**Hand-over after the visit: wooden stacking truck**

The customer is a small toy brand selling through gift shops and nurseries. They want a push-along wooden flatbed lorry for children of three and over. It carries nine loose shapes: three round, three square and three triangular. The child pushes it about, takes the shapes off, sorts them by shape or colour, and stacks them back on.

**Play**
- Any shape must go on at any loading place, either way up, and turn there without jamming. The load must stay aboard while the truck is pushed.
- It should roll on a hard floor with a push below 1 N.

**Size**
- Loaded, it must fit a gift box 300 mm long, 70 mm wide and 120 mm high inside.
- Loaded mass: 500 g at most.

**Rough use**
- A 20 kg child will lean its whole weight (200 N) on the load bed.
- Fixed pieces must bear a 67 N pull in any direction and a 0.45 N m twist.
- It will be dropped from about 0.9 m. No metal may come through if a child falls on it.
- Gaps round the wheels must be under 4.8 mm or over 12.7 mm, for fingers.
- It is used indoors and wiped with a damp cloth.
- It is sold in Europe and the USA: EN 71 and ASTM F963, with coatings to EN 71-3.

**Making**
- 5,000 a year, in batches, at a woodworking shop.
- There is no budget for plastic moulds. Bench staff assemble it, with no shimming or adjusting.
- Middle of the price range: cost matters, but it must look and feel like a good wooden toy.

The designer's answer:

**What the brief settles**

The hard cases are a child's 200 N on the edge of the bed, a 67 N pull across the tip of anything slender, and a fall. The box and the 500 g limit decide how the load is arranged and how much wood goes under it.

**Carrying nine shapes**

1. *Pegs hold the load.* Shallow trays in the deck would hold only the lowest shape of each stack. A peg through the middle holds all of them, and lets every shape fit every place.

2. *Three pegs, three blocks each.* The deck is 70 mm above the floor and each block is 12.5 mm thick. With two pegs, one carries five blocks and reaches 132.5 mm, over the 120 mm limit. With four pegs at the same pitch, the last stands 280 mm from the nose and a block's corner reaches 307 mm, over the 300 mm limit. Three pegs give a 37.5 mm stack with 4 mm of tip showing.

3. *Corner reach sets the spacing.* The disc is 47 mm across, the square 40 mm and the triangle 51 mm a side, the last two with 3 mm corners. From the peg's centre the square reaches 27.0 mm and the triangle 26.4 mm. At 55.5 mm pitch, two centred squares clear each other by 1.4 mm. The 10.3 mm bores have 1.3 mm of play on the 9 mm pegs. With all of it used up, the squares still clear by 0.1 mm. The front peg stands 28 mm behind the headboard, which leaves a square 0.3 mm at full play.

**A thin body under a wide bed**

4. *The body is one 18 mm MDF slab on edge.* Bonnet, cab and rear beam are one outline of about 11,600 mm², so it weighs 11,600 × 18 × 0.75 g/cm³ = 157 g. A solid body as wide as the 52 mm bed would weigh 452 g and bring the truck to about 760 g. MDF has no grain to split along at the window or round the axles, and it paints evenly.

5. *The beam is 34.5 mm deep, with a round lobe under each axle.* The lobes have an 11 mm radius and leave 7 mm of MDF round the bush seats. They clear the floor by 10.5 mm. The beam's top is 58.5 mm above the floor, which holds the bed 15.5 mm above the wheels; 6 mm lower, the gap would be 9.5 mm and could trap a finger. The beam runs 20 mm past the bed, so that the rear axle stands under the bed's end. With the axle 42 mm further forward, a child's weight on the end of the bed would tip the truck up.

6. *The bed is beech, 179.5 × 52 × 11.5 mm, with the grain lengthwise.* It is glued along the beam. The beam's eased edges leave a flat only 14 mm wide, so the bed needs help against rocking.

7. *The headboard gives that help.* It is a 52 × 62 × 10.5 mm beech plate, glued to the back of the cab. A groove 5 mm deep takes the bed's full thickness, and a notch straddles the beam. Its grain is upright, so bed and headboard swell across the same width together.

**Pegs that a child will pull sideways**

8. *The pegs are straight-grained beech, 65 mm long and 9 mm in diameter above the beam.* They pass through the bed and 12 mm into the beam, so they also dowel the two together. A 67 N pull across the tip gives 67 × 41.5 / 71.6 mm³ = 39 MPa at the deck, against about 105 MPa in clear beech. A 6.9 mm peg would have little reserve: 86 MPa at that pull, and 116 MPa at 90 N, which could break it. At 90 N this one reaches 52 MPa. The rod must still be graded: no knots, and grain straight within 1 in 15. In the beam the peg steps down to a 6.9 mm foot, as a thicker one would take more out of the MDF, where the 7 mm hole leaves 5.5 mm each side.

**Wheels that need no adjusting**

9. *Each pair of wheels turns with a through axle.* The alternative is a wheel turning on its own screw, but two screws meeting in an 18 mm slab get 9 mm of thread each. With 200 N at the tread's outer edge, 20.5 mm from the slab, that presses the MDF with about 6 × 4,100 / (5.5 × 9²) = 55 MPa, several times what it bears.

10. *The axle is 5.5 mm steel wire, 50 mm long.* With the wheel slid fully out, the tread's edge is 19.5 mm outside the bush. The child's whole weight there gives 200 × 19.5 / 16.3 mm³ = 239 MPa, against about 380 MPa in drawn wire.

11. *Blind sockets set the side play.* The axle bottoms in a 14 mm socket in each wheel, which leaves 1 mm of play at each wheel without shims. Behind each socket 5 mm of beech covers the steel.

12. *Knurls hold the wheels.* They are 11 mm long and raised to 5.8 mm, so they bite in the 5.4 mm sockets yet pass the 6 mm bushes. A 67 N pull is 67 / (π × 5.5 × 11) = 0.35 MPa on the knurl.

13. *Flanged plastic bushes carry the axles.* They keep steel off the MDF, and their 1 mm flanges keep the wheels off the paint.

**How each piece is made**

- Chassis: routed from MDF sheet, sanded, sealed and painted, with glue faces masked. Inside corners have a 4.5 mm radius for the cutter.
- Bed and headboard: routed from planed beech strip, sanded and varnished, with glue faces masked. The eased edges run out about 1 mm short of the housed joint, so it closes square.
- Blocks: routed from planed beech, drum-sanded and painted, one colour per shape. All share one thickness and one bore.
- Wheels: routed from planed beech, 43 mm in diameter and 19 mm wide. Socket and tread are cut in one set-up so that they run true.
- Pegs: turned from 10 mm beech rod, half from each end, then stained and varnished only where they stand above the bed.
- Axles: cut off and pointed in a header, knurled and zinc plated.
- Bought: four flanged plain bushes, 6 × 8 × 8 mm. No plastic mould is needed.

**Order of assembly**

1. Press the four bushes into the chassis.
2. Lower the headboard over the beam and glue it forward against the cab.
3. Lay the bed in glue on the beam, push it home in the groove and clamp it.
4. Drill the beam through a guide sleeve set in the bed's holes, so that they line up. Glue in the pegs until their shoulders rest on the beam; 1 mm under each foot takes spare glue.
5. Press a wheel on each axle, pass the axle through its bushes, and press on the other wheel, dry, until the axle bottoms.
6. Thread on the blocks.

**Check against the brief**

- Box: met. The truck is 281.5 mm long and 114 mm high. It is 60 mm wide, or 62 mm with the two wheelsets slid opposite ways.
- Mass: not shown yet. As drawn it is about 467 g loaded, but beech can run a tenth heavier, which would make 497 g before paint and glue. A finished truck is to be weighed, and the beech chosen by density to keep it under 500 g.
- Any shape, any place, turning freely: met only at nominal sizes. There, 0.1 mm is left between squares at full play, which swollen wood, thick paint or a leaning peg can use up. Before release the square must be made smaller, or the pegs set further apart and further from the headboard.
- Load stays aboard: met for pushing; only weight holds the blocks down, so they fall off if the truck is tipped over.
- Push below 1 N: met by calculation, 4.6 N × 0.25 × 5.5 / 43 = 0.15 N.
- Child leaning on the bed: the axle holds. The lobes and the bed's rear corners are to be tested. No part of the bed lies behind the rear axle, so weight on its end doesn't tip the truck up.
- Pull and twist: to be tested. The peg holds at the deck by calculation, but the step down to its thinner foot is to be tested too. The beam's MDF edge may also split round a peg's foot. A failure at either calls for a thicker foot in a thicker beam.
- Drop: to be tested. A fall straight on a bare peg can break it. The truck is to be dropped on a peg's tip as well; if the peg breaks, it must leave no sharp point or edge, or else be made thicker or shorter.
- No metal coming through: 5 mm of beech covers each axle end; to be tested.
- Child falling on a bare peg: not shown. The 9 mm tip, its edge rounded by only 0.8 mm, is to be assessed as a projection under EN 71-1 and ASTM F963; it may need a rounder end or a shorter peg.
- Finger gaps: met by calculation. Wheel to chassis is about 3.5 mm at most, with side play and tilt in the bushes. Wheel to bed is 58.5 − 43 = 15.5 mm, or 14.8 mm with the axle tilted in its bushes.
- Damp wiping and EN 71-3: water-based coats are intended; to be tested.
- Volume, tooling and bench assembly: met, with no moulds and no adjustment.
- Price: not costed.

design.py (build123d, millimetres) builds the pieces and their assembly, and ends with product, the parts list, where each made piece names the folder of its shop programs. Its other words: bodies: what moves as one, the first standing still; joins: how the copies of a body hold; joints: a tree, each at 0 in the pose drawn; after: joints that move first; loose: taken away before the rest moves; rolls: how it runs on the floor; order: each copy with the way it comes from, and how far; show: about six seconds of the product at work; along: threaded on before the wire is fixed; carries: the load of its use; yearly: how many are made in a year; spec: the ratings, loads, sizes and flows of such a product.

FILE: design.py
"""Wooden shape-stacking truck. The nose is at x = 0, and y = 0 is the centre line."""
import math

from build123d import *


LENGTH, WIDTH = 281.5, 60
BED_END_X = 260
GLUE_PLAY = 0.1  # in a glued seat or housing
PRESS = 0.1  # a hole in wood is this much under what is pressed into it

# Wheelsets
WHEEL_D, WHEEL_EDGE_R = 43, 1.5
AXLE_X = (33, BED_END_X)  # no bed behind the rear axle, so weight on its end can't tip the truck up
AXLE_Z = WHEEL_D / 2
WHEEL_SOCKET_DEPTH = 14  # the axle bottoms in it, which sets the side play
AXLE_D, AXLE_CHAMFER = 5.5, 0.6  # drawn steel wire, slack enough in the bushes for its knurls to pass
AXLE_KNURL_L = 11  # at each end, a cross knurl raised to 5.8 that bites into the wheel
BUSH_BORE, BUSH_D, BUSH_L = 6, 8, 8  # flanged plain bush 6 x 8 x 8
BUSH_FLANGE_D, BUSH_FLANGE_T, BUSH_CHAMFER = 12, 1, 0.3  # its flange keeps the wheel off the paint
SIDE_PLAY = 1  # at each wheel

# Chassis
CHASSIS_L, CHASSIS_T, CHASSIS_EDGE_R = 280, 18, 2
SILL_Z, BEAM_Z, BONNET_Z, ROOF_Z = 24, 58.5, 64, 100  # the beam holds the bed a finger's width above the wheels
BONNET_L, CAB_BACK_X = 24, 75
BONNET_SLOPE, SCREEN_RAKE = 4, 9  # degrees
NOSE_R, ROOF_R, INSIDE_R = 7, 9, 4.5
CAB_BACK_R = 4
TAIL_TOP_R, TAIL_FOOT_R = 12, 3
WINDOW_D, WINDOW_X, WINDOW_Z = 28, 50, 79
LOBE_R = 11  # round each axle bore

# Bed and headboard
BED_W, BED_T, BED_CORNER_R, BOARD_EDGE_R = 52, 11.5, 5, 2
HEAD_H, HEAD_T, HEAD_CORNER_R = 62, 10.5, 6
HEAD_LIP = 6.5  # below the bed
GROOVE_DEPTH = 5  # the bed is pushed home against its floor
NOTCH_R, NOTCH_PLAY, NOTCH_H = 4.5, 0.6, 12  # the notch straddles the painted beam and its corner at the cab
SHOULDER = 7  # the eased edges stop this far from the housed joint
PILOT_R = 8  # they run out on the curve of the cutter's pilot

# Pegs and blocks
PEG_FIRST_X = 113.5
PEG_PITCH, PEG_TIP, PEG_EDGE_R = 55.5, 4, 0.8
PEG_IN_BEAM, PEG_ROOM = 12, 1  # the pegs also dowel the bed to the beam; room for glue under each
PEG_D, PEG_SOCKET_D = 9, 7  # the pegs step down to a thinner foot in the beam
BLOCK_T, BLOCK_BORE_D, BLOCK_EDGE_R, BLOCK_CORNER_R = 12.5, 10.3, 1.5, 3
DISC_D, SQUARE_SIDE, TRIANGLE_SIDE = 47, 40, 51
SQUARE_TURN, TRIANGLE_TURN = -6, 55
STACK = 3

BED_X = CAB_BACK_X + HEAD_T - GROOVE_DEPTH
BED_L = BED_END_X - BED_X
DECK_Z = BEAM_Z + BED_T
PEG_X = [PEG_FIRST_X + i * PEG_PITCH for i in range(3)]
PEG_FOOT_D = PEG_SOCKET_D - GLUE_PLAY
BED_HOLE_D = PEG_D + GLUE_PLAY
PEG_H = STACK * BLOCK_T + PEG_TIP
PEG_L = PEG_IN_BEAM + BED_T + PEG_H
BEAM_HOLE_DEPTH = PEG_IN_BEAM + PEG_ROOM
WHEEL_Y = CHASSIS_T / 2 + BUSH_FLANGE_T + SIDE_PLAY
WHEEL_W = WIDTH / 2 - WHEEL_Y
WHEEL_SOCKET_D = AXLE_D - PRESS
BUSH_SEAT_D = BUSH_D - PRESS
AXLE_L = 2 * (WHEEL_Y + WHEEL_SOCKET_DEPTH)
GROOVE_W = BED_T + GLUE_PLAY
NOTCH_W = CHASSIS_T + NOTCH_PLAY
HEAD_EASE_Y = HEAD_LIP + GROOVE_W + SHOULDER
BED_EASE_X = GROOVE_DEPTH + SHOULDER


def rims(part):
    """The edges round the top and bottom faces of a flat piece."""
    flats = part.faces().sort_by(Axis.Z)
    return flats[0].edges() + flats[-1].edges()


def run_out():
    """The hollow in which an eased edge ends: about z, under a face at z = 0."""
    with BuildPart() as hollow:
        with BuildSketch(Plane.XZ):
            Rectangle(PILOT_R + BOARD_EDGE_R, BOARD_EDGE_R, align=(Align.MIN, Align.MAX))
            with Locations((PILOT_R + BOARD_EDGE_R, -BOARD_EDGE_R)):
                Circle(BOARD_EDGE_R, mode=Mode.SUBTRACT)
        revolve()
    return hollow.part


def make_chassis():
    """Lies on its far side: x from the nose, y up from the floor."""
    nose = (0, BONNET_Z - BONNET_L * math.tan(math.radians(BONNET_SLOPE)))
    brow = (BONNET_L + (ROOF_Z - BONNET_Z) * math.tan(math.radians(SCREEN_RAKE)), ROOF_Z)
    corners = [((0, SILL_Z), NOSE_R), ((CHASSIS_L, SILL_Z), TAIL_FOOT_R), ((CHASSIS_L, BEAM_Z), TAIL_TOP_R),
               ((CAB_BACK_X, BEAM_Z), INSIDE_R), ((CAB_BACK_X, ROOF_Z), CAB_BACK_R), (brow, ROOF_R),
               ((BONNET_L, BONNET_Z), INSIDE_R), (nose, NOSE_R)]
    axles = [(x, AXLE_Z) for x in AXLE_X]
    with BuildPart() as chassis:
        with BuildSketch() as side:
            Polygon(*[point for point, _ in corners], align=None)
            with Locations(axles):
                Circle(LOBE_R)
            sill = side.vertices().filter_by(lambda v: math.isclose(v.Y, SILL_Z)).sort_by(Axis.X)
            fillet(sill[1:-1], INSIDE_R)  # blends the lobes in
            for point, radius in corners:
                fillet(side.vertices().sort_by_distance(point)[0], radius)
            with Locations((WINDOW_X, WINDOW_Z)):
                Circle(WINDOW_D / 2, mode=Mode.SUBTRACT)
        extrude(amount=CHASSIS_T)
        fillet(rims(chassis), CHASSIS_EDGE_R)
        with Locations(axles):
            Hole(BUSH_SEAT_D / 2)
        with Locations([Location((x, BEAM_Z, CHASSIS_T / 2), (-90, 0, 0)) for x in PEG_X]):
            Hole(PEG_SOCKET_D / 2, BEAM_HOLE_DEPTH)
    return chassis.part


def make_bed():
    """x from the end that is housed in the headboard, underside at z = 0."""
    with BuildPart() as bed:
        with BuildSketch() as plan:
            Rectangle(BED_L, BED_W, align=(Align.MIN, Align.CENTER))
            fillet(plan.vertices().group_by(Axis.X)[-1], BED_CORNER_R)
        extrude(amount=BED_T)
        fillet(rims(bed) - rims(bed).group_by(Axis.X)[0], BOARD_EDGE_R)
        Box(BED_EASE_X, BED_W, BED_T, align=(Align.MIN, Align.CENTER, Align.MIN))  # square where it is housed
        with Locations(Pos(BED_EASE_X, 0, BED_T), Pos(BED_EASE_X, 0, 0) * Rot(X=180)):
            with GridLocations(0, BED_W + 2 * PILOT_R, 1, 2):
                add(run_out(), mode=Mode.SUBTRACT)
        with Locations([(x - BED_X, 0, BED_T) for x in PEG_X]):
            Hole(BED_HOLE_D / 2)
    return bed.part


def make_headboard():
    """Lies on the face that meets the cab, y up from its foot."""
    foot = (Align.CENTER, Align.MIN, Align.MIN)
    with BuildPart() as head:
        with BuildSketch() as plan:
            RectangleRounded(BED_W, HEAD_H, HEAD_CORNER_R, align=foot[:2])
        extrude(amount=HEAD_T)
        fillet(rims(head), BOARD_EDGE_R)
        with BuildSketch(Plane.XY.offset(HEAD_T)):  # square shoulders on the grooved face
            add(plan.sketch)
            Rectangle(BED_W, HEAD_EASE_Y, align=foot[:2], mode=Mode.INTERSECT)
        extrude(amount=-BOARD_EDGE_R)
        with Locations((0, HEAD_EASE_Y, HEAD_T)), GridLocations(BED_W + 2 * PILOT_R, 0, 2, 1):
            add(run_out(), mode=Mode.SUBTRACT)
        with Locations((0, HEAD_LIP, HEAD_T - GROOVE_DEPTH)):  # groove for the bed
            Box(BED_W, GROOVE_W, GROOVE_DEPTH, align=foot, mode=Mode.SUBTRACT)
        with BuildSketch():  # notch over the beam
            RectangleRounded(NOTCH_W, 2 * NOTCH_H, NOTCH_R)
        extrude(amount=HEAD_T, mode=Mode.SUBTRACT)
    return head.part


def make_wheel():
    """Inner face at z = 0."""
    with BuildPart() as wheel:
        with BuildSketch():
            Circle(WHEEL_D / 2)
        extrude(amount=WHEEL_W)
        fillet(rims(wheel), WHEEL_EDGE_R)
        Hole(WHEEL_SOCKET_D / 2, WHEEL_SOCKET_DEPTH)
    return wheel.part


def make_axle():
    with BuildPart() as axle:
        Cylinder(AXLE_D / 2, AXLE_L)
        chamfer(rims(axle), AXLE_CHAMFER)
    return axle.part


def make_peg():
    with BuildPart() as peg:
        with BuildSketch():
            Circle(PEG_FOOT_D / 2)
        extrude(amount=PEG_IN_BEAM)
        with BuildSketch(Plane.XY.offset(PEG_IN_BEAM)):  # its shoulder rests on the beam
            Circle(PEG_D / 2)
        extrude(amount=PEG_L - PEG_IN_BEAM)
        fillet(rims(peg), PEG_EDGE_R)
    return peg.part


def block(outline):
    """A stacking block of that outline, alike on both faces."""
    with BuildPart() as piece:
        extrude(outline, amount=BLOCK_T)
        fillet(rims(piece), BLOCK_EDGE_R)
        Hole(BLOCK_BORE_D / 2)
    return piece.part


def make_round_block():
    with BuildSketch() as outline:
        Circle(DISC_D / 2)
    return block(outline.sketch)


def make_square_block():
    with BuildSketch() as outline:
        RectangleRounded(SQUARE_SIDE, SQUARE_SIDE, BLOCK_CORNER_R)
    return block(outline.sketch)


def make_triangle_block():
    with BuildSketch() as outline:
        RegularPolygon(TRIANGLE_SIDE / math.sqrt(3), 3)
        fillet(outline.vertices(), BLOCK_CORNER_R)
    return block(outline.sketch)


def make_bush():
    """The underside of its flange at z = 0."""
    with BuildPart() as bush:
        with BuildSketch():
            Circle(BUSH_D / 2)
        extrude(amount=BUSH_FLANGE_T - BUSH_L)
        with BuildSketch():
            Circle(BUSH_FLANGE_D / 2)
        extrude(amount=BUSH_FLANGE_T)
        Hole(BUSH_BORE / 2)
        chamfer(rims(bush), BUSH_CHAMFER)
    return bush.part


if __name__ == "__main__":
    wheel, axle, bush, peg = make_wheel(), make_axle(), make_bush(), make_peg()
    disc, square, triangle = make_round_block(), make_square_block(), make_triangle_block()
    hubs = [Location((x, 0, AXLE_Z), (turn, 0, 0)) for x in AXLE_X for turn in (90, -90)]
    levels = [DECK_Z + i * BLOCK_T for i in range(STACK)]
    assembly = Compound(children=[
        Location((0, CHASSIS_T / 2, 0), (90, 0, 0)) * make_chassis(),  # Chassis-1
        Location((BED_X, 0, BEAM_Z)) * make_bed(),  # Bed-1
        Location((CAB_BACK_X, 0, BEAM_Z - HEAD_LIP), (90, 90, 0)) * make_headboard(),  # Headboard-1
        *[Location((x, 0, BEAM_Z - PEG_IN_BEAM)) * peg for x in PEG_X],  # Peg
        *[hub * axle for hub in hubs[::2]],  # Axle
        *[hub * Pos(Z=CHASSIS_T / 2) * bush for hub in hubs],  # Bush
        *[hub * Pos(Z=WHEEL_Y) * wheel for hub in hubs],  # Wheel
        *[Location((PEG_X[0], 0, z)) * disc for z in levels],  # Round block
        *[Location((PEG_X[1], 0, z), SQUARE_TURN) * square for z in levels],  # Square block
        *[Location((PEG_X[2], 0, z), TRIANGLE_TURN) * triangle for z in levels],  # Triangle block
    ])

# The blocks of each stack, top one first, with the place of their peg
STACKS = [([f"{shape} block-{STACK - i}" for i in range(STACK)], x) for shape, x in zip(("Round", "Square", "Triangle"), PEG_X)]
LIFT = PEG_H + 20  # takes the lowest block clear of its peg
PULL_TEST, TWIST_TEST = 67, 0.45  # N and N m, the abuse tests of ASTM F963
UP, NEAR, FAR = [0, 0, 1], [0, -1, 0], [0, 1, 0]
WHEELSETS = [("front", AXLE_X[0], "Axle-1", "Wheel-1", "Wheel-2"), ("rear", AXLE_X[1], "Axle-2", "Wheel-3", "Wheel-4")]

product = {
    "name": "Wooden shape-stacking toy truck",
    "yearly": 5000,
    "pieces": {
        "Chassis": {"folder": "chassis", "material": "MDF", "finish": "#b4cbe8 paint"},
        "Bed": {"folder": "bed", "material": "beech", "finish": "beech"},
        "Headboard": {"folder": "headboard", "material": "beech", "finish": "beech"},
        "Wheel": {"folder": "wheel", "material": "beech", "finish": "beech"},
        "Axle": {"folder": "axle", "material": "cold-heading steel C10C", "finish": "zinc steel"},
        "Peg": {"folder": "peg", "material": "beech", "finish": "walnut"},  # straight-grained rod, stained dark under the varnish
        "Round block": {"folder": "round_block", "material": "beech", "finish": "#688279 paint"},
        "Square block": {"folder": "square_block", "material": "beech", "finish": "#f2ac86 paint"},
        "Triangle block": {"folder": "triangle_block", "material": "beech", "finish": "#a3b092 paint"},
        "Bush": {"bought": "flanged plain bush 6 x 8 x 8, flange 12, plastic", "material": "filled pa6 with solid lubricant",
                 "finish": "dark grey plastic", "grams": 0.35},
    },
    "bodies": {
        "frame": ["Chassis-1"],
        **{f"{end} wheels": copies for end, _, *copies in WHEELSETS},
        **{name: [name] for names, _ in STACKS for name in names},
    },
    "joins": [
        ["Bed-1", "Chassis-1", "glue"], ["Headboard-1", "Chassis-1", "glue"], ["Bed-1", "Headboard-1", "glue"],
        *[[f"Peg-{i}", board, "glue"] for i in (1, 2, 3) for board in ("Bed-1", "Chassis-1")],
        *[[f"Bush-{i}", "Chassis-1", "press"] for i in (1, 2, 3, 4)],
        *[[f"Wheel-{i}", f"Axle-{(i + 1) // 2}", "press"] for i in (1, 2, 3, 4)],
    ],
    "joints": [
        *[{"name": f"{end} axle", "type": "hinge", "on": "frame", "moves": f"{end} wheels", "at": [x, 0, AXLE_Z], "axis": FAR}
          for end, x, *_ in WHEELSETS],
        # A block can also lift those above it, and fits any peg
        *[{"name": name, "type": "turn-slide", "on": "frame", "moves": name, "at": [x, 0, DECK_Z], "axis": UP, "range": [0, LIFT],
           "loose": True, "after": {f"{above}.slide": LIFT for above in names[:i]}}
          for names, x in STACKS for i, name in enumerate(names)],
    ],
    "rolls": {"along": [-1, 0, 0], "wheels": [["front axle", "Wheel-1"], ["rear axle", "Wheel-3"]]},
    "order": [
        {"put": ["Chassis-1"]},
        {"put": ["Bush-1", "Bush-3"], "from": NEAR, "travel": BUSH_L},
        {"put": ["Bush-2", "Bush-4"], "from": FAR, "travel": BUSH_L},
        {"put": ["Headboard-1"], "path": [[HEAD_T, 0, 0], [0, 0, HEAD_H]]},  # over the beam, then forward against the cab
        {"put": ["Bed-1"], "path": [[HEAD_T, 0, 0], [0, 0, HEAD_H]]},  # on the beam, then home in the groove, and clamped
        # The beam is drilled through a guide sleeve in the bed's holes, and the pegs are glued in down to their shoulders
        {"put": ["Peg-1", "Peg-2", "Peg-3"], "from": UP, "travel": PEG_L},
        *[step for end, _, axle, near_wheel, far_wheel in WHEELSETS for step in (  # the wheels are pressed on dry
            {"group": end, "steps": [
                {"put": [far_wheel]},
                {"put": [axle], "from": NEAR, "travel": WHEEL_W}]},
            {"put": [f"@{end}"], "from": FAR, "travel": AXLE_L},
            {"put": [near_wheel], "from": NEAR, "travel": WHEEL_W})],
        *[{"put": [names[i] for names, _ in STACKS], "from": UP, "travel": LIFT} for i in reversed(range(STACK))],
    ],
    "show": [
        {"move": {"roll": 150}, "seconds": 1.5},
        *[{"move": {f"{names[i]}.slide": LIFT - 7 * i for names, _ in STACKS}, "seconds": 0.6} for i in range(STACK)],
        *[{"move": {f"{names[i]}.slide": 0 for names, _ in STACKS}, "seconds": 0.5} for i in reversed(range(STACK))],
        {"move": {"roll": 0}, "seconds": 1.5},
    ],
    "carries": [{"on": ["Bed-1"], "newtons": 200}],  # a child of 20 kg leans its whole weight on it
    "spec": {
        "size": [LENGTH, WIDTH, None], "use": "toy", "drop_mm": 910,
        "loads": [{"on": "Wheel-1", "newtons": PULL_TEST, "way": NEAR}, {"on": "Peg-3", "newtons": PULL_TEST, "way": UP},
                  {"on": "Peg-3", "newtons": PULL_TEST, "way": FAR, "at": [PEG_X[2], 0, DECK_Z + PEG_H]},
                  {"on": "Headboard-1", "newtons": PULL_TEST, "way": [1, 0, 0]}, {"joint": "rear axle", "newton_metres": TWIST_TEST}],
    },
}
